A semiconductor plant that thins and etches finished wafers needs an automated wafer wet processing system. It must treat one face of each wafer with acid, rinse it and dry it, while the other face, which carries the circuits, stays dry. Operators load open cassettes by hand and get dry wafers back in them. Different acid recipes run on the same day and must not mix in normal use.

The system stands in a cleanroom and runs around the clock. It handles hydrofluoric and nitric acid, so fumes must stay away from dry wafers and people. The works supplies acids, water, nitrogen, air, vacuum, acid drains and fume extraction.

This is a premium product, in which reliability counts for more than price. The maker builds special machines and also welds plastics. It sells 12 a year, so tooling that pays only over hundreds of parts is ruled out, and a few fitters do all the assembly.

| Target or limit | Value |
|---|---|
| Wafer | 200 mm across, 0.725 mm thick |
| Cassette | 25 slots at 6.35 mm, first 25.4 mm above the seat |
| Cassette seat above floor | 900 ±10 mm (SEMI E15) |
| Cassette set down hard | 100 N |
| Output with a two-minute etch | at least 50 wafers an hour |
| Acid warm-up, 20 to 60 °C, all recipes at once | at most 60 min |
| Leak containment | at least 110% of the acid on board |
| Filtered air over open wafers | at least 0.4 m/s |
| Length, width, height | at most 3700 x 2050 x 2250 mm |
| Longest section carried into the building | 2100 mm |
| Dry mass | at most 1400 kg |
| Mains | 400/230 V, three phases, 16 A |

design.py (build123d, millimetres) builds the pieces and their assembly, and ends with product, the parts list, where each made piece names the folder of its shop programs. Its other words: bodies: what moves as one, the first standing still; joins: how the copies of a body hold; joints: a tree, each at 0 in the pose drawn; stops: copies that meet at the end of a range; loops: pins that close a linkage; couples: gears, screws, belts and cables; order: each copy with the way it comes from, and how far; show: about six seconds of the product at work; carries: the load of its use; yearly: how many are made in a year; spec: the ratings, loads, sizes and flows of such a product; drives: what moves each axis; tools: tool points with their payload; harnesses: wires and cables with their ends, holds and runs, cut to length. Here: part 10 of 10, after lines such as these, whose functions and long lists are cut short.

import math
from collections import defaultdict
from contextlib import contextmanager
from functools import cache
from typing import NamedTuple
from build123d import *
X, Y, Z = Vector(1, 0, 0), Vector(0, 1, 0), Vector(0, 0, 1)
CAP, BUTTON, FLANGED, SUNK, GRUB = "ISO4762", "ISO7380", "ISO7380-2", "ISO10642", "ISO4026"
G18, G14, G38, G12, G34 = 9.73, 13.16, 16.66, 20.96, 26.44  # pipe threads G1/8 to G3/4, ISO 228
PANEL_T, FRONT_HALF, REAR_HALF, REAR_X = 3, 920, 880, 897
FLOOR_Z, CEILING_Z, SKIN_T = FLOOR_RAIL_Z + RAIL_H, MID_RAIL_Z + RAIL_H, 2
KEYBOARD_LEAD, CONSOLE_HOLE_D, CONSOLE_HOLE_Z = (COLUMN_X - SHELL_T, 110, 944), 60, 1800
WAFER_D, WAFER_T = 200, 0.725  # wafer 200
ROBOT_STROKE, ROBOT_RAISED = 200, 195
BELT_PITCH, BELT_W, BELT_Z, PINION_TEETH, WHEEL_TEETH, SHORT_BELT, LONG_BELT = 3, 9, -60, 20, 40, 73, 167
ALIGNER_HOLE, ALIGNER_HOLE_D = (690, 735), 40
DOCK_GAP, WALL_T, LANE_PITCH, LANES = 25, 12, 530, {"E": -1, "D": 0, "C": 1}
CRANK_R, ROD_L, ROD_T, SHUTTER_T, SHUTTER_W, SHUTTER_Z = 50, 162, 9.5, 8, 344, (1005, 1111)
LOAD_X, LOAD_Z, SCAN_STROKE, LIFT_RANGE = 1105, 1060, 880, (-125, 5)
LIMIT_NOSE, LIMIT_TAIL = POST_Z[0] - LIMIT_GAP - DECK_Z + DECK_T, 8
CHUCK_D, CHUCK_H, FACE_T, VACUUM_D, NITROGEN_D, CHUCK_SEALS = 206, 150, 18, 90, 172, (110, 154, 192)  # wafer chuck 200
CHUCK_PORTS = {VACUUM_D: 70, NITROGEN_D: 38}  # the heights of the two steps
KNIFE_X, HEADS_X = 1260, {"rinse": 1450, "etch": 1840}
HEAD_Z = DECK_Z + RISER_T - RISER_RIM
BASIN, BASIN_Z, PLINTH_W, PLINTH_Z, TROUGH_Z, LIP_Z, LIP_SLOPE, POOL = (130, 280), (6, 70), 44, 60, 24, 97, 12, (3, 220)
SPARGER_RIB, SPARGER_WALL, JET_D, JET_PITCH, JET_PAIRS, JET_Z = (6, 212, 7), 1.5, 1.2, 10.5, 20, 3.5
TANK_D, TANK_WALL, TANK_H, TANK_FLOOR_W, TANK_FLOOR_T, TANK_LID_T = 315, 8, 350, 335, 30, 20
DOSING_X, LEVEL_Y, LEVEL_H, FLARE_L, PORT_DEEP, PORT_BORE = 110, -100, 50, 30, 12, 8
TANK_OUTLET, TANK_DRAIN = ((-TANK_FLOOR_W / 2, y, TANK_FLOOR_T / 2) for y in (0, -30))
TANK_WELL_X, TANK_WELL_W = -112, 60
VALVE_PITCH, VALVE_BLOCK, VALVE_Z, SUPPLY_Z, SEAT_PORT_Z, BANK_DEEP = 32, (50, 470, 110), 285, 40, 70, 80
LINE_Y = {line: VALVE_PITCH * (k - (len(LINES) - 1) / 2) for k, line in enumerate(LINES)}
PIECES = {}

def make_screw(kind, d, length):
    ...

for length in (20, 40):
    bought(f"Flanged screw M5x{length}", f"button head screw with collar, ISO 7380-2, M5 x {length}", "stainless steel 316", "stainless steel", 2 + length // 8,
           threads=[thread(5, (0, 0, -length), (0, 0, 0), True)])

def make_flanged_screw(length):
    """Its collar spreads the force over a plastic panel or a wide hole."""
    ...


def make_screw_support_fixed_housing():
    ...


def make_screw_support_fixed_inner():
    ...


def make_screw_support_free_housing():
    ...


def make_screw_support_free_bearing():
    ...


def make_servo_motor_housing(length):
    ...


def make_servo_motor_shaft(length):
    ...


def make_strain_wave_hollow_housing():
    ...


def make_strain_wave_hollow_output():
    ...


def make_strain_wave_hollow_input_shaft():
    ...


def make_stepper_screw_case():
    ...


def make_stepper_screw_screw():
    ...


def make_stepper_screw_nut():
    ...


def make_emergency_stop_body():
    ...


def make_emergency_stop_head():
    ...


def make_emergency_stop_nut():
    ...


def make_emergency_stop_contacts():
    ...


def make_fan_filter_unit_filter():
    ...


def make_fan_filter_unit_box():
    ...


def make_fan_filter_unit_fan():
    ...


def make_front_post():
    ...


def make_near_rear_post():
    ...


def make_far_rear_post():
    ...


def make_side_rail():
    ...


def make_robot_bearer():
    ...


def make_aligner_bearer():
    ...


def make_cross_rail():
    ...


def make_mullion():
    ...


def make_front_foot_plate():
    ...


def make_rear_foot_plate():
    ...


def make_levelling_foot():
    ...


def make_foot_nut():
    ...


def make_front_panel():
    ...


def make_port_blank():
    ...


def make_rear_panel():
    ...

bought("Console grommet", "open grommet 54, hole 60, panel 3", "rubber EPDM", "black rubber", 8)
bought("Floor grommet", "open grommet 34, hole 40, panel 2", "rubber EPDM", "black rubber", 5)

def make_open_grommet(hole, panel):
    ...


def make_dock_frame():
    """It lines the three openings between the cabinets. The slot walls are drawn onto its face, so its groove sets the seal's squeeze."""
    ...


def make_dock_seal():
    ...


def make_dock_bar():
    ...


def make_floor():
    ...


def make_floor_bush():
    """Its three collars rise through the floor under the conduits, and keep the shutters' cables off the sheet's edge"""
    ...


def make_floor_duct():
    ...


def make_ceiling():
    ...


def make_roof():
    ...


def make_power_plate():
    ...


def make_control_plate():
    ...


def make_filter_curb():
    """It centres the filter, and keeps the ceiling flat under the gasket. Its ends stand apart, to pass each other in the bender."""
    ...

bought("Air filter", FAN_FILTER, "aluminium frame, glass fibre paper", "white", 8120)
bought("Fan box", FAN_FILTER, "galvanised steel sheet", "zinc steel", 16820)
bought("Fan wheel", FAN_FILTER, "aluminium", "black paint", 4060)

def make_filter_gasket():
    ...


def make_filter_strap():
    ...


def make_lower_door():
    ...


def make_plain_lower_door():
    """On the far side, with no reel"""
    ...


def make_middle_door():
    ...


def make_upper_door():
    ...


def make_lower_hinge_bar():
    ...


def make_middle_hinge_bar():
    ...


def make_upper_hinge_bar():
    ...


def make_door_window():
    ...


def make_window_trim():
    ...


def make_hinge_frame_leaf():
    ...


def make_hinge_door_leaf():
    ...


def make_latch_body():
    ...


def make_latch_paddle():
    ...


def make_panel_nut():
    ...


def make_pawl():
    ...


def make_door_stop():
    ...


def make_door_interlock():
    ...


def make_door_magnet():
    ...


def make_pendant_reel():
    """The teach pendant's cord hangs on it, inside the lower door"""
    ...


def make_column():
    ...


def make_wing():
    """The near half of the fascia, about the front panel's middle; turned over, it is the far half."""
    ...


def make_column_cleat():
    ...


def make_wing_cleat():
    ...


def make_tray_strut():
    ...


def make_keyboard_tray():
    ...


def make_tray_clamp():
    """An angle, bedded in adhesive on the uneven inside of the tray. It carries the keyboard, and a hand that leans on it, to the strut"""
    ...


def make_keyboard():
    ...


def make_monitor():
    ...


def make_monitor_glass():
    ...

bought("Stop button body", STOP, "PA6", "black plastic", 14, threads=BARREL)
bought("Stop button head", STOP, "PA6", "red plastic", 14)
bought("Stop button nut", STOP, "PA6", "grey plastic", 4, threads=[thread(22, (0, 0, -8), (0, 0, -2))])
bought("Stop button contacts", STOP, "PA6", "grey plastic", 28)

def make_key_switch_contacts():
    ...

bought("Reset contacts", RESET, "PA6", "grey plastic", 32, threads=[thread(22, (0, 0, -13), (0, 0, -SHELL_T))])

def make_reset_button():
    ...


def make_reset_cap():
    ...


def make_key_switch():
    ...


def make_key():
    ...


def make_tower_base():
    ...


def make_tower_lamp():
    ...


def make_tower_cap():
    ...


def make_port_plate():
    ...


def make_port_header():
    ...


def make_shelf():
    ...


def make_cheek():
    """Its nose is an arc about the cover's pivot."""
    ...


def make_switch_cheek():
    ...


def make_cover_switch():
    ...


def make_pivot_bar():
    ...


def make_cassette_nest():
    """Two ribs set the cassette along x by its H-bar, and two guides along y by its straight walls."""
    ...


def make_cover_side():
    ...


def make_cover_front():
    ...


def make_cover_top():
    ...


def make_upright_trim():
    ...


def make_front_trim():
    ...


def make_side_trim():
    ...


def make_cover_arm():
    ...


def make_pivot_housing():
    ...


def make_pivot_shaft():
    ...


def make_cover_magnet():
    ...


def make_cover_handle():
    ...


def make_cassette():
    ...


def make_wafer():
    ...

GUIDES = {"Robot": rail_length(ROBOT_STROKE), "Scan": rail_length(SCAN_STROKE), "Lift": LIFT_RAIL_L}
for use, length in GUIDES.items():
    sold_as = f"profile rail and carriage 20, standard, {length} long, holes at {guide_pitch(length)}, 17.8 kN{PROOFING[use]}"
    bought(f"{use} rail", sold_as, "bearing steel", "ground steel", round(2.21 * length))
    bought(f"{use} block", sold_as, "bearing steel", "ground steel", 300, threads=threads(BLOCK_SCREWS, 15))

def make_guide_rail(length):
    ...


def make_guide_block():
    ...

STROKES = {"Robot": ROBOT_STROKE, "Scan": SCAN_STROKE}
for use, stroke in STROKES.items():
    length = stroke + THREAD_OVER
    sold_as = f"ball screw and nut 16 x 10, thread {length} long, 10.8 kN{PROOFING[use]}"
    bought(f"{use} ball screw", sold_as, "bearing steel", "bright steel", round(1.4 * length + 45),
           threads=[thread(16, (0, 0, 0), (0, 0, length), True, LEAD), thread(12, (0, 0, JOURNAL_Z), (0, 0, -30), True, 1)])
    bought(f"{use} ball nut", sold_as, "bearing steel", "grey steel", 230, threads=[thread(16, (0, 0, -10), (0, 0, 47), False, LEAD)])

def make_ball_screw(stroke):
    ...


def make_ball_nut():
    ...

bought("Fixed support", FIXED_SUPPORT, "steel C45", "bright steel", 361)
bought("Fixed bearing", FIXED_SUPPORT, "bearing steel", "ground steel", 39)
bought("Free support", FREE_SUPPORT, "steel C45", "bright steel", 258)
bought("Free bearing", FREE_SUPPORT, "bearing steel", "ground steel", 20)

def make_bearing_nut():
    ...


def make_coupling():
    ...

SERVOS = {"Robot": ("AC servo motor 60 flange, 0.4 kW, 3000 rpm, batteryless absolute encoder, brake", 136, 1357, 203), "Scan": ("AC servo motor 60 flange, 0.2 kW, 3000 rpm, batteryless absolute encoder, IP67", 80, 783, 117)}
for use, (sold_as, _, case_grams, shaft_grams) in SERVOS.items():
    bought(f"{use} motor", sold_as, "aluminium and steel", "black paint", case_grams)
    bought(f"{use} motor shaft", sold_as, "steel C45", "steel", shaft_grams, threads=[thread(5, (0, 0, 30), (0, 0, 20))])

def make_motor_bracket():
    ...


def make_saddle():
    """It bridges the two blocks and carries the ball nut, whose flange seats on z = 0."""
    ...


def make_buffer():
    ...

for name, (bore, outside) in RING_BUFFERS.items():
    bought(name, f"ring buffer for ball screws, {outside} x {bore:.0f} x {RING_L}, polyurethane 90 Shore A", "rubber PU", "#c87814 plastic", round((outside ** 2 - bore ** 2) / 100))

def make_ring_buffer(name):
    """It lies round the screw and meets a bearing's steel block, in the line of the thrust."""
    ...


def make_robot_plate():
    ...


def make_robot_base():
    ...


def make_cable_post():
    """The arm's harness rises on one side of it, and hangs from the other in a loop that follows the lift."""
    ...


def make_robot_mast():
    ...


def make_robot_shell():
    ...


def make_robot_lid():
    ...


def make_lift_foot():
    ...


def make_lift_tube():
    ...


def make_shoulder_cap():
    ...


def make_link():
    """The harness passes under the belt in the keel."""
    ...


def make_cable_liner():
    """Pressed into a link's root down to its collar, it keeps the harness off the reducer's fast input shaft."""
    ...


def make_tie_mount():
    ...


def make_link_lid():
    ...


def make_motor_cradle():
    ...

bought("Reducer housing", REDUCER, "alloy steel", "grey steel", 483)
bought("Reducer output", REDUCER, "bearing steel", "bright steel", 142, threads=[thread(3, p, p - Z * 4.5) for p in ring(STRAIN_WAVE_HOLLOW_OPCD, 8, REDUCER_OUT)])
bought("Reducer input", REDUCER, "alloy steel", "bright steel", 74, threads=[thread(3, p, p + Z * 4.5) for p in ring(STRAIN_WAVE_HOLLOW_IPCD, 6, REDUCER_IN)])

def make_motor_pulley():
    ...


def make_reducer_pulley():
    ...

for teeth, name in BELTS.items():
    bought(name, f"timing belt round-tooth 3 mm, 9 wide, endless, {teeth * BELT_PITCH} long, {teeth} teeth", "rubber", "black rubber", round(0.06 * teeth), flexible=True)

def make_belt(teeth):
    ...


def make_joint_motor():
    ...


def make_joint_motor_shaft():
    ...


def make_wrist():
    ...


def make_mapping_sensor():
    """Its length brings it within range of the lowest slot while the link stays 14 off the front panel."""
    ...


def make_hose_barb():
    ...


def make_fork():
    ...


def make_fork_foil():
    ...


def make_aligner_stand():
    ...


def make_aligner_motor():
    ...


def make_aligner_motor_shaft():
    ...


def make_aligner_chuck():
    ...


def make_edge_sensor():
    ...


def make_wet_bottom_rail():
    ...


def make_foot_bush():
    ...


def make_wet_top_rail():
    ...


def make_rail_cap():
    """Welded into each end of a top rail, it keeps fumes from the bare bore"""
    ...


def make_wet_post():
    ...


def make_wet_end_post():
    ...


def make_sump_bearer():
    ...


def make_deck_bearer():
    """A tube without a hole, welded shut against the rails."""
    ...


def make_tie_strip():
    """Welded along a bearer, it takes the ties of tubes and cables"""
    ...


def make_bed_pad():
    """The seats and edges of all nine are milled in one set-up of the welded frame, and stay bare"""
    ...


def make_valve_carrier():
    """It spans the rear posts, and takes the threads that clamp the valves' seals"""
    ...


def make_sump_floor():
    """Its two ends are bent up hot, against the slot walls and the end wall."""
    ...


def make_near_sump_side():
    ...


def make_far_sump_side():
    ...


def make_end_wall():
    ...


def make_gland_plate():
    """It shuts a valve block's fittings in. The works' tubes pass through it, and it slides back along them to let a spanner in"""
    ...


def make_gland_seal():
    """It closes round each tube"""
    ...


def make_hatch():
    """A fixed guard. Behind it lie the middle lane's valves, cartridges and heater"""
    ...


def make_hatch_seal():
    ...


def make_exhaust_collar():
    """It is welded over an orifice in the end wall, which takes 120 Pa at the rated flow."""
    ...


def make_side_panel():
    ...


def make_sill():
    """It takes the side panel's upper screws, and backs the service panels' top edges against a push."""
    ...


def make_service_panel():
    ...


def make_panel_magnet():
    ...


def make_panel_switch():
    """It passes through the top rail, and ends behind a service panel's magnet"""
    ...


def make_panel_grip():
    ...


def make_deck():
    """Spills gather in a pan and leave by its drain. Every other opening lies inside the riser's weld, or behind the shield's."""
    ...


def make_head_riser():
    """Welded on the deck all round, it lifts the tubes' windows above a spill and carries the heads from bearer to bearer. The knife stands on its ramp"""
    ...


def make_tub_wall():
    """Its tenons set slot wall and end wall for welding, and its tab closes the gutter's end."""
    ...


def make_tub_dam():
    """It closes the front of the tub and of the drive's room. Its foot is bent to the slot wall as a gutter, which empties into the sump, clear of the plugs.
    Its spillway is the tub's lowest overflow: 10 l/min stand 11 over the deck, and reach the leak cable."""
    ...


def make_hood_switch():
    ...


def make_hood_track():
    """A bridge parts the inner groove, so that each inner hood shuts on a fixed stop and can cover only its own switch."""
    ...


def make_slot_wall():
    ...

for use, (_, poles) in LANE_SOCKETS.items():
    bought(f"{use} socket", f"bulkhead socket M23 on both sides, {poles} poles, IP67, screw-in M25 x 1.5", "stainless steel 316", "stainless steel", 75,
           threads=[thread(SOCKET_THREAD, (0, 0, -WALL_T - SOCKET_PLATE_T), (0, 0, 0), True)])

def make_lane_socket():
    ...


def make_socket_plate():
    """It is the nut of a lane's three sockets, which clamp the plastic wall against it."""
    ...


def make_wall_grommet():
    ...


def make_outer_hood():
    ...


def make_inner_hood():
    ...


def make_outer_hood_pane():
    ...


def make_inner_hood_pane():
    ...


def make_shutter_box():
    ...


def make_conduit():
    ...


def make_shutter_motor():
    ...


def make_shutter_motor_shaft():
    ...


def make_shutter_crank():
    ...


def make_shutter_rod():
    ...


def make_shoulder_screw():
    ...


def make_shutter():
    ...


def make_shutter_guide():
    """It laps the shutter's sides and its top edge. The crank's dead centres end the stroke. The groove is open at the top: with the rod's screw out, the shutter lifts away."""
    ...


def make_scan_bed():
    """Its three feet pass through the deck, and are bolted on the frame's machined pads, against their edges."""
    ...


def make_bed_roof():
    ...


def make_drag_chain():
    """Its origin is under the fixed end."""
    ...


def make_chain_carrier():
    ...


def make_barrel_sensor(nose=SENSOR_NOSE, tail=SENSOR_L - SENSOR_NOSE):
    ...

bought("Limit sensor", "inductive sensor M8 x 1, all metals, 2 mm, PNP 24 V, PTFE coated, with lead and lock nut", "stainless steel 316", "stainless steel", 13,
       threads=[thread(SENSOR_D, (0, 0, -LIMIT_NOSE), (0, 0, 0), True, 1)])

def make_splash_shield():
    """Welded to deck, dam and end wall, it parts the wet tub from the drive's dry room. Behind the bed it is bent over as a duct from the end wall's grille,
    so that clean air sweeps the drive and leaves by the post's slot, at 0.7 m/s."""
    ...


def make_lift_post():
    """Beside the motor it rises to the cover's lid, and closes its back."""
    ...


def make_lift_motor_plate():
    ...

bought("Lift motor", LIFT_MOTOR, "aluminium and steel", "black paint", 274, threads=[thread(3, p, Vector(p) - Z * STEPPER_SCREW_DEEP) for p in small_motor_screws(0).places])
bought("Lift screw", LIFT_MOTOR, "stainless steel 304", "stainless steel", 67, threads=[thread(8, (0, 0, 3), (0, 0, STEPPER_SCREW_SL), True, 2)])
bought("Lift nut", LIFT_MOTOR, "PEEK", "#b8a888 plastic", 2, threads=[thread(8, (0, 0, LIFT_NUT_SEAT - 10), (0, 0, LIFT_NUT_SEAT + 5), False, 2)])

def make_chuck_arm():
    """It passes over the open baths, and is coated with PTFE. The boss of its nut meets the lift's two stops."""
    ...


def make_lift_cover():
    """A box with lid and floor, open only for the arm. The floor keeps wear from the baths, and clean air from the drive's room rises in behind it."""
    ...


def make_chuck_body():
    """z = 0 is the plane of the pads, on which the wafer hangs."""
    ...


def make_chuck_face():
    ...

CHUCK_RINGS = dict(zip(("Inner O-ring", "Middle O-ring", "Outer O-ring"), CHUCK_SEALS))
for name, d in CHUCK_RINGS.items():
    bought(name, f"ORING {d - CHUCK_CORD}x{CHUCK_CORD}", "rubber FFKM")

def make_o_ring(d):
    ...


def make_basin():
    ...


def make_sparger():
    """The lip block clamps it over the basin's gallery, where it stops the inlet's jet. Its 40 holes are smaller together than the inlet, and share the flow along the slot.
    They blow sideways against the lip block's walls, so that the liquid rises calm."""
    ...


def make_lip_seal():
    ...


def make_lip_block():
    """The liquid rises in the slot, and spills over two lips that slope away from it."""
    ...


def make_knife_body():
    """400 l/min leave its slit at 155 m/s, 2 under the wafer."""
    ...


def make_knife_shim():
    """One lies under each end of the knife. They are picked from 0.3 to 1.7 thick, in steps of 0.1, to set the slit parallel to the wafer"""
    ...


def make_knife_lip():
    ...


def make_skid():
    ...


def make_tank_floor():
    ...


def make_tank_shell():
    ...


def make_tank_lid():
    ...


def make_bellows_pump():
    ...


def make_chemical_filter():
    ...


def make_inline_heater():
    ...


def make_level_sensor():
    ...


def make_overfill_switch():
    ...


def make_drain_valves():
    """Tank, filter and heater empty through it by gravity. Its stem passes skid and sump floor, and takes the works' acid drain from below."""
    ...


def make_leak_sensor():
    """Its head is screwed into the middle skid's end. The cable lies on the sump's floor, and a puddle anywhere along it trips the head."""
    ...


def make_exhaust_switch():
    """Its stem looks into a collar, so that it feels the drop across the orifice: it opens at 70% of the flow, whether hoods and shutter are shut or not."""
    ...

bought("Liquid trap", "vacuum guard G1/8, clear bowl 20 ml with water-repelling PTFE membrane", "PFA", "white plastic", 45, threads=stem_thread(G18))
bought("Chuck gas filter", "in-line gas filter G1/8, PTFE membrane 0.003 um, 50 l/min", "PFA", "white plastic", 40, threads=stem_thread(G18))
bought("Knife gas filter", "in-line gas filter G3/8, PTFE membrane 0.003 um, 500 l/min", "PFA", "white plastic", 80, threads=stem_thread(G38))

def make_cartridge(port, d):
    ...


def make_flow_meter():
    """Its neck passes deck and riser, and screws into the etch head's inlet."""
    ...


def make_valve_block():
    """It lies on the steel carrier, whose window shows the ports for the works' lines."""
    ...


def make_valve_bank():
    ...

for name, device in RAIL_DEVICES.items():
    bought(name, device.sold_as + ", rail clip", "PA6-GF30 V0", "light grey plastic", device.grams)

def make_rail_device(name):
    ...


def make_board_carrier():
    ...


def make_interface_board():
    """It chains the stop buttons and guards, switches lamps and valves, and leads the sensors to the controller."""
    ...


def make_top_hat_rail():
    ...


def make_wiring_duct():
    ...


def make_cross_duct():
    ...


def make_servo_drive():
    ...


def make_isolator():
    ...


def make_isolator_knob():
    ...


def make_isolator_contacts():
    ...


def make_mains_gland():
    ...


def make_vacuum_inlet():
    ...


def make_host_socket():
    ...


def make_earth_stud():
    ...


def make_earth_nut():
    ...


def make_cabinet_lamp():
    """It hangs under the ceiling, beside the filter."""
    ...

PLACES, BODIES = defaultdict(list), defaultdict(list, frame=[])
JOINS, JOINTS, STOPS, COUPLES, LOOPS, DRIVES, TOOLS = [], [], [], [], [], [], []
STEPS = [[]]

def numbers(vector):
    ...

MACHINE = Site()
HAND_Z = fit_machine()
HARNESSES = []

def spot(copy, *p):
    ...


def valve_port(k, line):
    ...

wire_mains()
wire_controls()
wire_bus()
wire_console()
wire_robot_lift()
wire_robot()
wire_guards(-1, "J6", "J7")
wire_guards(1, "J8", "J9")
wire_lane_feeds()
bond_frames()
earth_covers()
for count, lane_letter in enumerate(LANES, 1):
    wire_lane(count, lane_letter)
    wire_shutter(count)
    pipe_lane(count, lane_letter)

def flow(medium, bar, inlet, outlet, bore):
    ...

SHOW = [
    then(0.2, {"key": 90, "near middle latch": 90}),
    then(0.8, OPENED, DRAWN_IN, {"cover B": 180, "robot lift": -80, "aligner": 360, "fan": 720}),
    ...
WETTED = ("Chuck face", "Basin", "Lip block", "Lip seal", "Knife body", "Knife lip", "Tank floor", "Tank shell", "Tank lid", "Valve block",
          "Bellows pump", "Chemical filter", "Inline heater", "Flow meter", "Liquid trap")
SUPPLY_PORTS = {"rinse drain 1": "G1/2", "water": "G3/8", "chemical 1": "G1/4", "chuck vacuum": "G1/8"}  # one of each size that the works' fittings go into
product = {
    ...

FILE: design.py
    "pieces": {name: PIECES[name] for name in PLACES},
    "bodies": BODIES,
    "joins": JOINS,
    "joints": JOINTS,
    "stops": STOPS,
    "loops": LOOPS,
    "couples": COUPLES,
    "drives": DRIVES,
    "tools": TOOLS,
    "harnesses": HARNESSES,
    "order": STEPS[0],
    "show": SHOW,
    "carries": [{"on": ["Keyboard-1"], "newtons": 150}, *[{"on": [f"Cassette nest-{k}"], "newtons": 100} for k in (1, 2)]],  # a leaning hand; a full cassette, set down hard
    "spec": {
        "grams": 1150000,
        "size": [3305, 1840, 2003],
        "volts": 400,
        "watts": 7000,
        "wafer": WAFER_D,
        "range_c": [20, 60],
        "bar": 2,
        "hot": {f"Inline heater-{k + 1}": 80 for k in range(len(LANES))},  # at the thermostat; the liquid reaches 60
        "meets": ["HF", "HNO3", "deionised water"],
        "wetted": [f"{piece}-{k + 1}" for piece in WETTED for k in range(len(PLACES[piece]))],
        "work": [  # weight, friction and acceleration that each drive must overcome
            {"drive": "crank D", "by": "motor", "out": "shutter D", "travel": 2 * CRANK_R, "newtons": 6, "rated": 1000},
            {"drive": "scan D", "by": "motor", "out": "scan D", "travel": SCAN_STROKE, "newtons": 60, "rated": 360},
            {"drive": "lift D", "by": "motor", "out": "lift D", "travel": LIFT_RANGE[1] - LIFT_RANGE[0], "newtons": 60, "rated": 200},
            {"drive": "robot lift", "by": "motor", "out": "robot lift", "travel": ROBOT_STROKE, "newtons": 200, "rated": 700}],
        "loads": [{"on": "Tank floor-2", "newtons": 320}, {"in": "Valve block-2", "bar": 4}, {"in": "Knife body-2", "bar": 2}],  # 25 l of acid; air; nitrogen
        "flows": [  # in the middle lane: both heads from inlet through sparger to lips, the tank's outlet and drain, a drain through the valve block, and the chuck's two ways
            *[flow(liquid, 2, (x, 0, HEAD_Z + BASIN_Z[0] + 5), (x, 0, HEAD_Z + LIP_Z - 2), JET_D) for liquid, x in zip(("water", "hydrofluoric acid"), HEADS_X.values())],
            *[flow("hydrofluoric acid", 0, spot("Tank floor-2", TANK_WELL_X, 0, TANK_FLOOR_T - 5), spot("Tank floor-2", Vector(at) + X * 5), PORT_BORE) for at in (TANK_OUTLET, TANK_DRAIN)],
            flow("water", 0, spot(*valve_port(2, "tub drain")[:2]) - Z * 5, spot("Valve block-2", -5, LINE_Y["tub drain"], SUPPLY_Z), PORT_BORE),
            *[flow(gas, bar, (LOAD_X + d / 2, 0, LOAD_Z + CHUCK_PORTS[d] - 5), (LOAD_X - d / 2, 0, LOAD_Z + 3), 2) for gas, bar, d in (("air", -0.8, VACUUM_D), ("nitrogen", 2, NITROGEN_D))]],
        "mates": [["Wafer-1", "wafer 200"], ["Cassette-1", "wafer slots 200"], ["Air filter-1", "FFU"], ["Ceiling-1", "ceiling grid"],
                  *[["Valve block-2", size, numbers(spot("Valve block-2", 0, LINE_Y[line], SUPPLY_Z)), [1, 0, 0]] for line, size in SUPPLY_PORTS.items()],
                  *[[f"Chuck face-{k + 1}", "wafer chuck 200", numbers(at.position), [0, 0, -1]] for k, at in enumerate(PLACES["Chuck face"])]],
    },
}

if __name__ == "__main__":
    assembly = Compound(children=[
        *[at * make_front_post() for at in PLACES["Front post"]],  # Front post
        *[at * make_near_rear_post() for at in PLACES["Near rear post"]],  # Near rear post
        *[at * make_front_foot_plate() for at in PLACES["Front foot plate"]],  # Front foot plate
        *[at * make_rear_foot_plate() for at in PLACES["Rear foot plate"]],  # Rear foot plate
        *[at * make_side_rail() for at in PLACES["Side rail"]],  # Side rail
        *[at * make_door_stop() for at in PLACES["Door stop"]],  # Door stop
        *[at * make_far_rear_post() for at in PLACES["Far rear post"]],  # Far rear post
        *[at * make_cross_rail() for at in PLACES["Cross rail"]],  # Cross rail
        *[at * make_robot_bearer() for at in PLACES["Robot bearer"]],  # Robot bearer
        *[at * make_mullion() for at in PLACES["Mullion"]],  # Mullion
        *[at * make_aligner_bearer() for at in PLACES["Aligner bearer"]],  # Aligner bearer
        *[at * make_front_panel() for at in PLACES["Front panel"]],  # Front panel
        *[at * make_column_cleat() for at in PLACES["Column cleat"]],  # Column cleat
        *[at * make_port_blank() for at in PLACES["Port blank"]],  # Port blank
        *[at * make_wing_cleat() for at in PLACES["Wing cleat"]],  # Wing cleat
        *[at * make_tray_strut() for at in PLACES["Tray strut"]],  # Tray strut
        *[at * make_earth_stud() for at in PLACES["Earth stud"]],  # Earth stud
        *[at * make_earth_nut() for at in PLACES["Earth nut"]],  # Earth nut
        *[at * make_levelling_foot() for at in PLACES["Levelling foot"]],  # Levelling foot
        *[at * make_foot_nut() for at in PLACES["Foot nut"]],  # Foot nut
        *[at * make_emergency_stop_body() for at in PLACES["Stop button body"]],  # Stop button body
        *[at * make_emergency_stop_head() for at in PLACES["Stop button head"]],  # Stop button head
        *[at * make_emergency_stop_nut() for at in PLACES["Stop button nut"]],  # Stop button nut
        *[at * make_emergency_stop_contacts() for at in PLACES["Stop button contacts"]],  # Stop button contacts
        *[at * make_robot_plate() for at in PLACES["Robot plate"]],  # Robot plate
        *[at * make_floor() for at in PLACES["Floor"]],  # Floor
        *[at * make_floor_duct() for at in PLACES["Floor duct"]],  # Floor duct
        *[at * make_open_grommet(ALIGNER_HOLE_D, SKIN_T) for at in PLACES["Floor grommet"]],  # Floor grommet
        *[at * make_floor_bush() for at in PLACES["Floor bush"]],  # Floor bush
        *[at * make_robot_mast() for at in PLACES["Robot mast"]],  # Robot mast
        *[at * make_guide_rail(GUIDES["Robot"]) for at in PLACES["Robot rail"]],  # Robot rail
        *[at * make_guide_block() for at in PLACES["Robot block"]],  # Robot block
        *[at * make_buffer() for at in PLACES["Buffer"]],  # Buffer
        *[at * make_ring_buffer("Flange buffer") for at in PLACES["Flange buffer"]],  # Flange buffer
        *[at * make_ring_buffer("Saddle buffer") for at in PLACES["Saddle buffer"]],  # Saddle buffer
        *[at * make_saddle() for at in PLACES["Saddle"]],  # Saddle
        *[at * make_ball_screw(STROKES["Robot"]) for at in PLACES["Robot ball screw"]],  # Robot ball screw
        *[at * make_ball_nut() for at in PLACES["Robot ball nut"]],  # Robot ball nut
        *[at * make_screw_support_fixed_housing() for at in PLACES["Fixed support"]],  # Fixed support
        *[at * make_screw_support_fixed_inner() for at in PLACES["Fixed bearing"]],  # Fixed bearing
        *[at * make_bearing_nut() for at in PLACES["Bearing nut"]],  # Bearing nut
        *[at * make_screw_support_free_housing() for at in PLACES["Free support"]],  # Free support
        *[at * make_screw_support_free_bearing() for at in PLACES["Free bearing"]],  # Free bearing
        *[at * make_coupling() for at in PLACES["Coupling"]],  # Coupling
        *[at * make_motor_bracket() for at in PLACES["Motor bracket"]],  # Motor bracket
        *[at * make_servo_motor_housing(SERVOS["Robot"][1]) for at in PLACES["Robot motor"]],  # Robot motor
        *[at * make_servo_motor_shaft(SERVOS["Robot"][1]) for at in PLACES["Robot motor shaft"]],  # Robot motor shaft
        *[at * make_robot_base() for at in PLACES["Robot base"]],  # Robot base
        *[at * make_cable_post() for at in PLACES["Cable post"]],  # Cable post
        *[at * make_lift_foot() for at in PLACES["Lift foot"]],  # Lift foot
        *[at * make_lift_tube() for at in PLACES["Lift tube"]],  # Lift tube
        *[at * make_robot_shell() for at in PLACES["Robot shell"]],  # Robot shell
        *[at * make_robot_lid() for at in PLACES["Robot lid"]],  # Robot lid
        *[at * make_shoulder_cap() for at in PLACES["Shoulder cap"]],  # Shoulder cap
        *[at * make_strain_wave_hollow_housing() for at in PLACES["Reducer housing"]],  # Reducer housing
        *[at * make_strain_wave_hollow_output() for at in PLACES["Reducer output"]],  # Reducer output
        *[at * make_strain_wave_hollow_input_shaft() for at in PLACES["Reducer input"]],  # Reducer input
        *[at * make_reducer_pulley() for at in PLACES["Reducer pulley"]],  # Reducer pulley
        *[at * make_motor_cradle() for at in PLACES["Motor cradle"]],  # Motor cradle
        *[at * make_joint_motor() for at in PLACES["Joint motor"]],  # Joint motor
        *[at * make_joint_motor_shaft() for at in PLACES["Joint motor shaft"]],  # Joint motor shaft
        *[at * make_motor_pulley() for at in PLACES["Motor pulley"]],  # Motor pulley
        *[at * make_belt(SHORT_BELT) for at in PLACES["Short belt"]],  # Short belt
        *[at * make_link() for at in PLACES["Link"]],  # Link
        *[at * make_cable_liner() for at in PLACES["Cable liner"]],  # Cable liner
        *[at * make_tie_mount() for at in PLACES["Tie mount"]],  # Tie mount
        *[at * make_link_lid() for at in PLACES["Link lid"]],  # Link lid
        *[at * make_belt(LONG_BELT) for at in PLACES["Long belt"]],  # Long belt
        *[at * make_wrist() for at in PLACES["Wrist"]],  # Wrist
        *[at * make_hose_barb() for at in PLACES["Hose barb"]],  # Hose barb
        *[at * make_mapping_sensor() for at in PLACES["Mapping sensor"]],  # Mapping sensor
        *[at * make_fork() for at in PLACES["Fork"]],  # Fork
        *[at * make_fork_foil() for at in PLACES["Fork foil"]],  # Fork foil
        *[at * make_wafer() for at in PLACES["Wafer"]],  # Wafer
        *[at * make_aligner_stand() for at in PLACES["Aligner stand"]],  # Aligner stand
        *[at * make_aligner_motor() for at in PLACES["Aligner motor"]],  # Aligner motor
        *[at * make_aligner_motor_shaft() for at in PLACES["Aligner motor shaft"]],  # Aligner motor shaft
        *[at * make_aligner_chuck() for at in PLACES["Aligner chuck"]],  # Aligner chuck
        *[at * make_edge_sensor() for at in PLACES["Edge sensor"]],  # Edge sensor
        *[at * make_ceiling() for at in PLACES["Ceiling"]],  # Ceiling
        *[at * make_filter_curb() for at in PLACES["Filter curb"]],  # Filter curb
        *[at * make_cabinet_lamp() for at in PLACES["Cabinet lamp"]],  # Cabinet lamp
        *[at * make_filter_gasket() for at in PLACES["Filter gasket"]],  # Filter gasket
        *[at * make_fan_filter_unit_filter() for at in PLACES["Air filter"]],  # Air filter
        *[at * make_fan_filter_unit_box() for at in PLACES["Fan box"]],  # Fan box
        *[at * make_fan_filter_unit_fan() for at in PLACES["Fan wheel"]],  # Fan wheel
        *[at * make_filter_strap() for at in PLACES["Filter strap"]],  # Filter strap
        *[at * make_power_plate() for at in PLACES["Power plate"]],  # Power plate
        *[at * make_top_hat_rail() for at in PLACES["Top hat rail"]],  # Top hat rail
        *[at * make_rail_device("Service breaker") for at in PLACES["Service breaker"]],  # Service breaker
        *[at * make_rail_device("Control supply") for at in PLACES["Control supply"]],  # Control supply
        *[at * make_rail_device("Motor supply") for at in PLACES["Motor supply"]],  # Motor supply
        *[at * make_rail_device("Drive breaker") for at in PLACES["Drive breaker"]],  # Drive breaker
        *[at * make_rail_device("Heater relay") for at in PLACES["Heater relay"]],  # Heater relay
        *[at * make_rail_device("Heater breaker") for at in PLACES["Heater breaker"]],  # Heater breaker
        *[at * make_rail_device("Contactor") for at in PLACES["Contactor"]],  # Contactor
        *[at * make_rail_device("Main breaker") for at in PLACES["Main breaker"]],  # Main breaker
        *[at * make_rail_device("Mains terminals") for at in PLACES["Mains terminals"]],  # Mains terminals
        *[at * make_wiring_duct() for at in PLACES["Wiring duct"]],  # Wiring duct
        *[at * make_cross_duct() for at in PLACES["Cross duct"]],  # Cross duct
        *[at * make_servo_drive() for at in PLACES["Servo drive"]],  # Servo drive
        *[at * make_control_plate() for at in PLACES["Control plate"]],  # Control plate
        *[at * make_rail_device("Signal terminals") for at in PLACES["Signal terminals"]],  # Signal terminals
        *[at * make_rail_device("Safety relay") for at in PLACES["Safety relay"]],  # Safety relay
        *[at * make_rail_device("Signal module") for at in PLACES["Signal module"]],  # Signal module
        *[at * make_rail_device("Controller") for at in PLACES["Controller"]],  # Controller
        *[at * make_rail_device("Shutter module") for at in PLACES["Shutter module"]],  # Shutter module
        *[at * make_rail_device("Filter gauge") for at in PLACES["Filter gauge"]],  # Filter gauge
        *[at * make_rail_device("Vacuum valves") for at in PLACES["Vacuum valves"]],  # Vacuum valves
        *[at * make_rail_device("Lift drive") for at in PLACES["Lift drive"]],  # Lift drive
        *[at * make_rail_device("Arm drive") for at in PLACES["Arm drive"]],  # Arm drive
        *[at * make_board_carrier() for at in PLACES["Board carrier"]],  # Board carrier
        *[at * make_interface_board() for at in PLACES["Interface board"]],  # Interface board
        *[at * make_rear_panel() for at in PLACES["Rear panel"]],  # Rear panel
        *[at * make_isolator() for at in PLACES["Isolator"]],  # Isolator
        *[at * make_isolator_knob() for at in PLACES["Isolator knob"]],  # Isolator knob
        *[at * make_mains_gland() for at in PLACES["Mains gland"]],  # Mains gland
        *[at * make_panel_nut() for at in PLACES["Panel nut"]],  # Panel nut
        *[at * make_isolator_contacts() for at in PLACES["Isolator contacts"]],  # Isolator contacts
        *[at * make_vacuum_inlet() for at in PLACES["Vacuum inlet"]],  # Vacuum inlet
        *[at * make_host_socket() for at in PLACES["Host socket"]],  # Host socket
        *[at * make_open_grommet(CONSOLE_HOLE_D, PANEL_T) for at in PLACES["Console grommet"]],  # Console grommet
        *[at * make_dock_frame() for at in PLACES["Dock frame"]],  # Dock frame
        *[at * make_dock_seal() for at in PLACES["Dock seal"]],  # Dock seal
        *[at * make_column() for at in PLACES["Column"]],  # Column
        *[at * make_monitor() for at in PLACES["Monitor"]],  # Monitor
        *[at * make_monitor_glass() for at in PLACES["Monitor glass"]],  # Monitor glass
        *[at * make_tower_lamp() for at in PLACES["Green lamp"]],  # Green lamp
        *[at * make_tower_lamp() for at in PLACES["Amber lamp"]],  # Amber lamp
        *[at * make_tower_lamp() for at in PLACES["Red lamp"]],  # Red lamp
        *[at * make_tower_cap() for at in PLACES["Tower cap"]],  # Tower cap
        *[at * make_tower_base() for at in PLACES["Tower base"]],  # Tower base
        *[at * make_key_switch() for at in PLACES["Key switch"]],  # Key switch
        *[at * make_key() for at in PLACES["Key"]],  # Key
        *[at * make_key_switch_contacts() for at in PLACES["Key switch contacts"]],  # Key switch contacts
        *[at * make_reset_button() for at in PLACES["Reset button"]],  # Reset button
        *[at * make_reset_cap() for at in PLACES["Reset cap"]],  # Reset cap
        *[at * make_key_switch_contacts() for at in PLACES["Reset contacts"]],  # Reset contacts
        *[at * make_wing() for at in PLACES["Wing"]],  # Wing
        *[at * make_keyboard_tray() for at in PLACES["Keyboard tray"]],  # Keyboard tray
        *[at * make_tray_clamp() for at in PLACES["Tray clamp"]],  # Tray clamp
        *[at * make_keyboard() for at in PLACES["Keyboard"]],  # Keyboard
        *[at * make_port_plate() for at in PLACES["Port plate"]],  # Port plate
        *[at * make_shelf() for at in PLACES["Shelf"]],  # Shelf
        *[at * make_cheek() for at in PLACES["Cheek"]],  # Cheek
        *[at * make_switch_cheek() for at in PLACES["Switch cheek"]],  # Switch cheek
        *[at * make_cover_switch() for at in PLACES["Cover switch"]],  # Cover switch
        *[at * make_pivot_bar() for at in PLACES["Pivot bar"]],  # Pivot bar
        *[at * make_cassette_nest() for at in PLACES["Cassette nest"]],  # Cassette nest
        *[at * make_cassette() for at in PLACES["Cassette"]],  # Cassette
        *[at * make_cover_top() for at in PLACES["Cover top"]],  # Cover top
        *[at * make_cover_front() for at in PLACES["Cover front"]],  # Cover front
        *[at * make_cover_side() for at in PLACES["Cover side"]],  # Cover side
        *[at * make_upright_trim() for at in PLACES["Upright trim"]],  # Upright trim
        *[at * make_side_trim() for at in PLACES["Side trim"]],  # Side trim
        *[at * make_cover_arm() for at in PLACES["Cover arm"]],  # Cover arm
        *[at * make_front_trim() for at in PLACES["Front trim"]],  # Front trim
        *[at * make_cover_magnet() for at in PLACES["Cover magnet"]],  # Cover magnet
        *[at * make_cover_handle() for at in PLACES["Cover handle"]],  # Cover handle
        *[at * make_pivot_housing() for at in PLACES["Pivot housing"]],  # Pivot housing
        *[at * make_pivot_shaft() for at in PLACES["Pivot shaft"]],  # Pivot shaft
        *[at * make_port_header() for at in PLACES["Port header"]],  # Port header
        *[at * make_door_interlock() for at in PLACES["Door interlock"]],  # Door interlock
        *[at * make_lower_door() for at in PLACES["Lower door"]],  # Lower door
        *[at * make_lower_hinge_bar() for at in PLACES["Lower hinge bar"]],  # Lower hinge bar
        *[at * make_pendant_reel() for at in PLACES["Pendant reel"]],  # Pendant reel
        *[at * make_door_magnet() for at in PLACES["Door magnet"]],  # Door magnet
        *[at * make_latch_body() for at in PLACES["Latch body"]],  # Latch body
        *[at * make_latch_paddle() for at in PLACES["Latch paddle"]],  # Latch paddle
        *[at * make_hinge_frame_leaf() for at in PLACES["Hinge frame leaf"]],  # Hinge frame leaf
        *[at * make_hinge_door_leaf() for at in PLACES["Hinge door leaf"]],  # Hinge door leaf
        *[at * make_pawl() for at in PLACES["Pawl"]],  # Pawl
        *[at * make_middle_door() for at in PLACES["Middle door"]],  # Middle door
        *[at * make_middle_hinge_bar() for at in PLACES["Middle hinge bar"]],  # Middle hinge bar
        *[at * make_door_window() for at in PLACES["Door window"]],  # Door window
        *[at * make_window_trim() for at in PLACES["Window trim"]],  # Window trim
        *[at * make_upper_door() for at in PLACES["Upper door"]],  # Upper door
        *[at * make_plain_lower_door() for at in PLACES["Plain lower door"]],  # Plain lower door
        *[at * make_upper_hinge_bar() for at in PLACES["Upper hinge bar"]],  # Upper hinge bar
        *[at * make_roof() for at in PLACES["Roof"]],  # Roof
        *[at * make_wet_bottom_rail() for at in PLACES["Wet bottom rail"]],  # Wet bottom rail
        *[at * make_wet_post() for at in PLACES["Wet post"]],  # Wet post
        *[at * make_wet_end_post() for at in PLACES["Wet end post"]],  # Wet end post
        *[at * make_rail_cap() for at in PLACES["Rail cap"]],  # Rail cap
        *[at * make_wet_top_rail() for at in PLACES["Wet top rail"]],  # Wet top rail
        *[at * make_foot_bush() for at in PLACES["Foot bush"]],  # Foot bush
        *[at * make_sump_bearer() for at in PLACES["Sump bearer"]],  # Sump bearer
        *[at * make_deck_bearer() for at in PLACES["Deck bearer"]],  # Deck bearer
        *[at * make_bed_pad() for at in PLACES["Bed pad"]],  # Bed pad
        *[at * make_tie_strip() for at in PLACES["Tie strip"]],  # Tie strip
        *[at * make_sump_floor() for at in PLACES["Sump floor"]],  # Sump floor
        *[at * make_near_sump_side() for at in PLACES["Near sump side"]],  # Near sump side
        *[at * make_far_sump_side() for at in PLACES["Far sump side"]],  # Far sump side
        *[at * make_valve_carrier() for at in PLACES["Valve carrier"]],  # Valve carrier
        *[at * make_skid() for at in PLACES["Skid"]],  # Skid
        *[at * make_tank_floor() for at in PLACES["Tank floor"]],  # Tank floor
        *[at * make_tank_shell() for at in PLACES["Tank shell"]],  # Tank shell
        *[at * make_tank_lid() for at in PLACES["Tank lid"]],  # Tank lid
        *[at * make_level_sensor() for at in PLACES["Level sensor"]],  # Level sensor
        *[at * make_leak_sensor() for at in PLACES["Leak sensor"]],  # Leak sensor
        *[at * make_drain_valves() for at in PLACES["Drain valves"]],  # Drain valves
        *[at * make_overfill_switch() for at in PLACES["Overfill switch"]],  # Overfill switch
        *[at * make_chemical_filter() for at in PLACES["Chemical filter"]],  # Chemical filter
        *[at * make_bellows_pump() for at in PLACES["Bellows pump"]],  # Bellows pump
        *[at * make_inline_heater() for at in PLACES["Inline heater"]],  # Inline heater
        *[at * make_deck() for at in PLACES["Deck"]],  # Deck
        *[at * make_tub_wall() for at in PLACES["Tub wall"]],  # Tub wall
        *[at * make_tub_dam() for at in PLACES["Tub dam"]],  # Tub dam
        *[at * make_head_riser() for at in PLACES["Head riser"]],  # Head riser
        *[at * make_hood_track() for at in PLACES["Hood track"]],  # Hood track
        *[at * make_hood_switch() for at in PLACES["Hood switch"]],  # Hood switch
        *[at * make_slot_wall() for at in PLACES["Slot wall"]],  # Slot wall
        *[at * make_shutter() for at in PLACES["Shutter"]],  # Shutter
        *[at * make_shutter_guide() for at in PLACES["Shutter guide"]],  # Shutter guide
        *[at * make_shutter_motor() for at in PLACES["Shutter motor"]],  # Shutter motor
        *[at * make_shutter_motor_shaft() for at in PLACES["Shutter motor shaft"]],  # Shutter motor shaft
        *[at * make_shutter_crank() for at in PLACES["Shutter crank"]],  # Shutter crank
        *[at * make_shutter_rod() for at in PLACES["Shutter rod"]],  # Shutter rod
        *[at * make_shoulder_screw() for at in PLACES["Shoulder screw"]],  # Shoulder screw
        *[at * make_shutter_box() for at in PLACES["Shutter box"]],  # Shutter box
        *[at * make_conduit() for at in PLACES["Conduit"]],  # Conduit
        *[at * make_socket_plate() for at in PLACES["Socket plate"]],  # Socket plate
        *[at * make_lane_socket() for at in PLACES["Power socket"]],  # Power socket
        *[at * make_lane_socket() for at in PLACES["Signal socket"]],  # Signal socket
        *[at * make_lane_socket() for at in PLACES["Trip socket"]],  # Trip socket
        *[at * make_wall_grommet() for at in PLACES["Wall grommet"]],  # Wall grommet
        *[at * make_end_wall() for at in PLACES["End wall"]],  # End wall
        *[at * make_exhaust_collar() for at in PLACES["Exhaust collar"]],  # Exhaust collar
        *[at * make_exhaust_switch() for at in PLACES["Exhaust switch"]],  # Exhaust switch
        *[at * make_gland_seal() for at in PLACES["Gland seal"]],  # Gland seal
        *[at * make_gland_plate() for at in PLACES["Gland plate"]],  # Gland plate
        *[at * make_hatch_seal() for at in PLACES["Hatch seal"]],  # Hatch seal
        *[at * make_hatch() for at in PLACES["Hatch"]],  # Hatch
        *[at * make_sill() for at in PLACES["Sill"]],  # Sill
        *[at * make_valve_block() for at in PLACES["Valve block"]],  # Valve block
        *[at * make_valve_bank() for at in PLACES["Valve bank"]],  # Valve bank
        *[at * make_cartridge(G18, 28) for at in PLACES["Liquid trap"]],  # Liquid trap
        *[at * make_cartridge(G18, 22) for at in PLACES["Chuck gas filter"]],  # Chuck gas filter
        *[at * make_cartridge(G38, 34) for at in PLACES["Knife gas filter"]],  # Knife gas filter
        *[at * make_flow_meter() for at in PLACES["Flow meter"]],  # Flow meter
        *[at * make_barrel_sensor(LIMIT_NOSE, LIMIT_TAIL) for at in PLACES["Limit sensor"]],  # Limit sensor
        *[at * make_scan_bed() for at in PLACES["Scan bed"]],  # Scan bed
        *[at * make_guide_rail(GUIDES["Scan"]) for at in PLACES["Scan rail"]],  # Scan rail
        *[at * make_guide_block() for at in PLACES["Scan block"]],  # Scan block
        *[at * make_ball_screw(STROKES["Scan"]) for at in PLACES["Scan ball screw"]],  # Scan ball screw
        *[at * make_ball_nut() for at in PLACES["Scan ball nut"]],  # Scan ball nut
        *[at * make_servo_motor_housing(SERVOS["Scan"][1]) for at in PLACES["Scan motor"]],  # Scan motor
        *[at * make_servo_motor_shaft(SERVOS["Scan"][1]) for at in PLACES["Scan motor shaft"]],  # Scan motor shaft
        *[at * make_bed_roof() for at in PLACES["Bed roof"]],  # Bed roof
        *[at * make_drag_chain() for at in PLACES["Drag chain"]],  # Drag chain
        *[at * make_lift_post() for at in PLACES["Lift post"]],  # Lift post
        *[at * make_guide_rail(GUIDES["Lift"]) for at in PLACES["Lift rail"]],  # Lift rail
        *[at * make_guide_block() for at in PLACES["Lift block"]],  # Lift block
        *[at * make_barrel_sensor() for at in PLACES["Home sensor"]],  # Home sensor
        *[at * make_chain_carrier() for at in PLACES["Chain carrier"]],  # Chain carrier
        *[at * make_splash_shield() for at in PLACES["Splash shield"]],  # Splash shield
        *[at * make_basin() for at in PLACES["Basin"]],  # Basin
        *[at * make_sparger() for at in PLACES["Sparger"]],  # Sparger
        *[at * make_lip_seal() for at in PLACES["Lip seal"]],  # Lip seal
        *[at * make_lip_block() for at in PLACES["Lip block"]],  # Lip block
        *[at * make_knife_body() for at in PLACES["Knife body"]],  # Knife body
        *[at * make_knife_shim() for at in PLACES["Knife shim"]],  # Knife shim
        *[at * make_knife_lip() for at in PLACES["Knife lip"]],  # Knife lip
        *[at * make_chuck_arm() for at in PLACES["Chuck arm"]],  # Chuck arm
        *[at * make_lift_motor_plate() for at in PLACES["Lift motor plate"]],  # Lift motor plate
        *[at * make_stepper_screw_case() for at in PLACES["Lift motor"]],  # Lift motor
        *[at * make_stepper_screw_screw() for at in PLACES["Lift screw"]],  # Lift screw
        *[at * make_stepper_screw_nut() for at in PLACES["Lift nut"]],  # Lift nut
        *[at * make_lift_cover() for at in PLACES["Lift cover"]],  # Lift cover
        *[at * make_chuck_body() for at in PLACES["Chuck body"]],  # Chuck body

        *[at * make_o_ring(CHUCK_RINGS["Inner O-ring"]) for at in PLACES["Inner O-ring"]],  # Inner O-ring
        *[at * make_o_ring(CHUCK_RINGS["Middle O-ring"]) for at in PLACES["Middle O-ring"]],  # Middle O-ring
        *[at * make_o_ring(CHUCK_RINGS["Outer O-ring"]) for at in PLACES["Outer O-ring"]],  # Outer O-ring
        *[at * make_chuck_face() for at in PLACES["Chuck face"]],  # Chuck face
        *[at * make_side_panel() for at in PLACES["Side panel"]],  # Side panel
        *[at * make_service_panel() for at in PLACES["Service panel"]],  # Service panel
        *[at * make_panel_magnet() for at in PLACES["Panel magnet"]],  # Panel magnet
        *[at * make_panel_switch() for at in PLACES["Panel switch"]],  # Panel switch
        *[at * make_panel_grip() for at in PLACES["Panel grip"]],  # Panel grip
        *[at * make_inner_hood() for at in PLACES["Inner hood"]],  # Inner hood
        *[at * make_inner_hood_pane() for at in PLACES["Inner hood pane"]],  # Inner hood pane
        *[at * make_outer_hood() for at in PLACES["Outer hood"]],  # Outer hood
        *[at * make_outer_hood_pane() for at in PLACES["Outer hood pane"]],  # Outer hood pane
        *[at * make_dock_bar() for at in PLACES["Dock bar"]],  # Dock bar
        *[at * make_screw(BUTTON, 4, 6) for at in PLACES["Button screw M4x6"]],  # Button screw M4x6
        *[at * make_screw(BUTTON, 4, 10) for at in PLACES["Button screw M4x10"]],  # Button screw M4x10
        *[at * make_screw(BUTTON, 4, 12) for at in PLACES["Button screw M4x12"]],  # Button screw M4x12
        *[at * make_screw(BUTTON, 4, 16) for at in PLACES["Button screw M4x16"]],  # Button screw M4x16
        *[at * make_screw(BUTTON, 5, 12) for at in PLACES["Button screw M5x12"]],  # Button screw M5x12
        *[at * make_screw(BUTTON, 5, 16) for at in PLACES["Button screw M5x16"]],  # Button screw M5x16
        *[at * make_screw(BUTTON, 5, 14) for at in PLACES["Button screw M5x14"]],  # Button screw M5x14
        *[at * make_screw(BUTTON, 6, 20) for at in PLACES["Button screw M6x20"]],  # Button screw M6x20
        *[at * make_screw(BUTTON, 6, 25) for at in PLACES["Button screw M6x25"]],  # Button screw M6x25
        *[at * make_screw(BUTTON, 8, 45) for at in PLACES["Button screw M8x45"]],  # Button screw M8x45
        *[at * make_screw(CAP, 3, 8) for at in PLACES["Cap screw M3x8"]],  # Cap screw M3x8
        *[at * make_screw(CAP, 3, 10) for at in PLACES["Cap screw M3x10"]],  # Cap screw M3x10
        *[at * make_screw(CAP, 3, 12) for at in PLACES["Cap screw M3x12"]],  # Cap screw M3x12
        *[at * make_screw(CAP, 3, 30) for at in PLACES["Cap screw M3x30"]],  # Cap screw M3x30
        *[at * make_screw(CAP, 4, 20) for at in PLACES["Cap screw M4x20"]],  # Cap screw M4x20
        *[at * make_screw(CAP, 4, 30) for at in PLACES["Cap screw M4x30"]],  # Cap screw M4x30
        *[at * make_screw(CAP, 5, 16) for at in PLACES["Cap screw M5x16"]],  # Cap screw M5x16
        *[at * make_screw(CAP, 5, 20) for at in PLACES["Cap screw M5x20"]],  # Cap screw M5x20
        *[at * make_screw(CAP, 5, 30) for at in PLACES["Cap screw M5x30"]],  # Cap screw M5x30
        *[at * make_screw(CAP, 6, 16) for at in PLACES["Cap screw M6x16"]],  # Cap screw M6x16
        *[at * make_screw(CAP, 6, 25) for at in PLACES["Cap screw M6x25"]],  # Cap screw M6x25
        *[at * make_screw(CAP, 6, 35) for at in PLACES["PEEK cap screw M6x35"]],  # PEEK cap screw M6x35
        *[at * make_screw(CAP, 6, 45) for at in PLACES["Cap screw M6x45"]],  # Cap screw M6x45
        *[at * make_screw(CAP, 6, 70) for at in PLACES["Cap screw M6x70"]],  # Cap screw M6x70
        *[at * make_screw(CAP, 8, 25) for at in PLACES["Cap screw M8x25"]],  # Cap screw M8x25
        *[at * make_screw(CAP, 8, 55) for at in PLACES["Cap screw M8x55"]],  # Cap screw M8x55
        *[at * make_screw(SUNK, 4, 20) for at in PLACES["Countersunk screw M4x20"]],  # Countersunk screw M4x20
        *[at * make_screw(SUNK, 5, 16) for at in PLACES["Countersunk screw M5x16"]],  # Countersunk screw M5x16
        *[at * make_flanged_screw(20) for at in PLACES["Flanged screw M5x20"]],  # Flanged screw M5x20
        *[at * make_flanged_screw(40) for at in PLACES["Flanged screw M5x40"]],  # Flanged screw M5x40
        *[at * make_screw(GRUB, 3, 5) for at in PLACES["Set screw M3x5"]],  # Set screw M3x5
        *[at * make_screw(GRUB, 3, 8) for at in PLACES["Set screw M3x8"]],  # Set screw M3x8
        *[at * make_screw(GRUB, 4, 6) for at in PLACES["Set screw M4x6"]],  # Set screw M4x6
        *[at * make_screw(CAP, 4, 20) for at in PLACES["PEEK cap screw M4x20"]],  # PEEK cap screw M4x20
        *[at * make_screw(CAP, 5, 20) for at in PLACES["PEEK cap screw M5x20"]],  # PEEK cap screw M5x20
        *[at * make_screw(CAP, 5, 30) for at in PLACES["PEEK cap screw M5x30"]],  # PEEK cap screw M5x30
        *[at * make_screw(CAP, 8, 30) for at in PLACES["PEEK cap screw M8x30"]],  # PEEK cap screw M8x30
        *[at * make_screw(GRUB, 8, 25) for at in PLACES["PEEK set screw M8x25"]],  # PEEK set screw M8x25
    ])
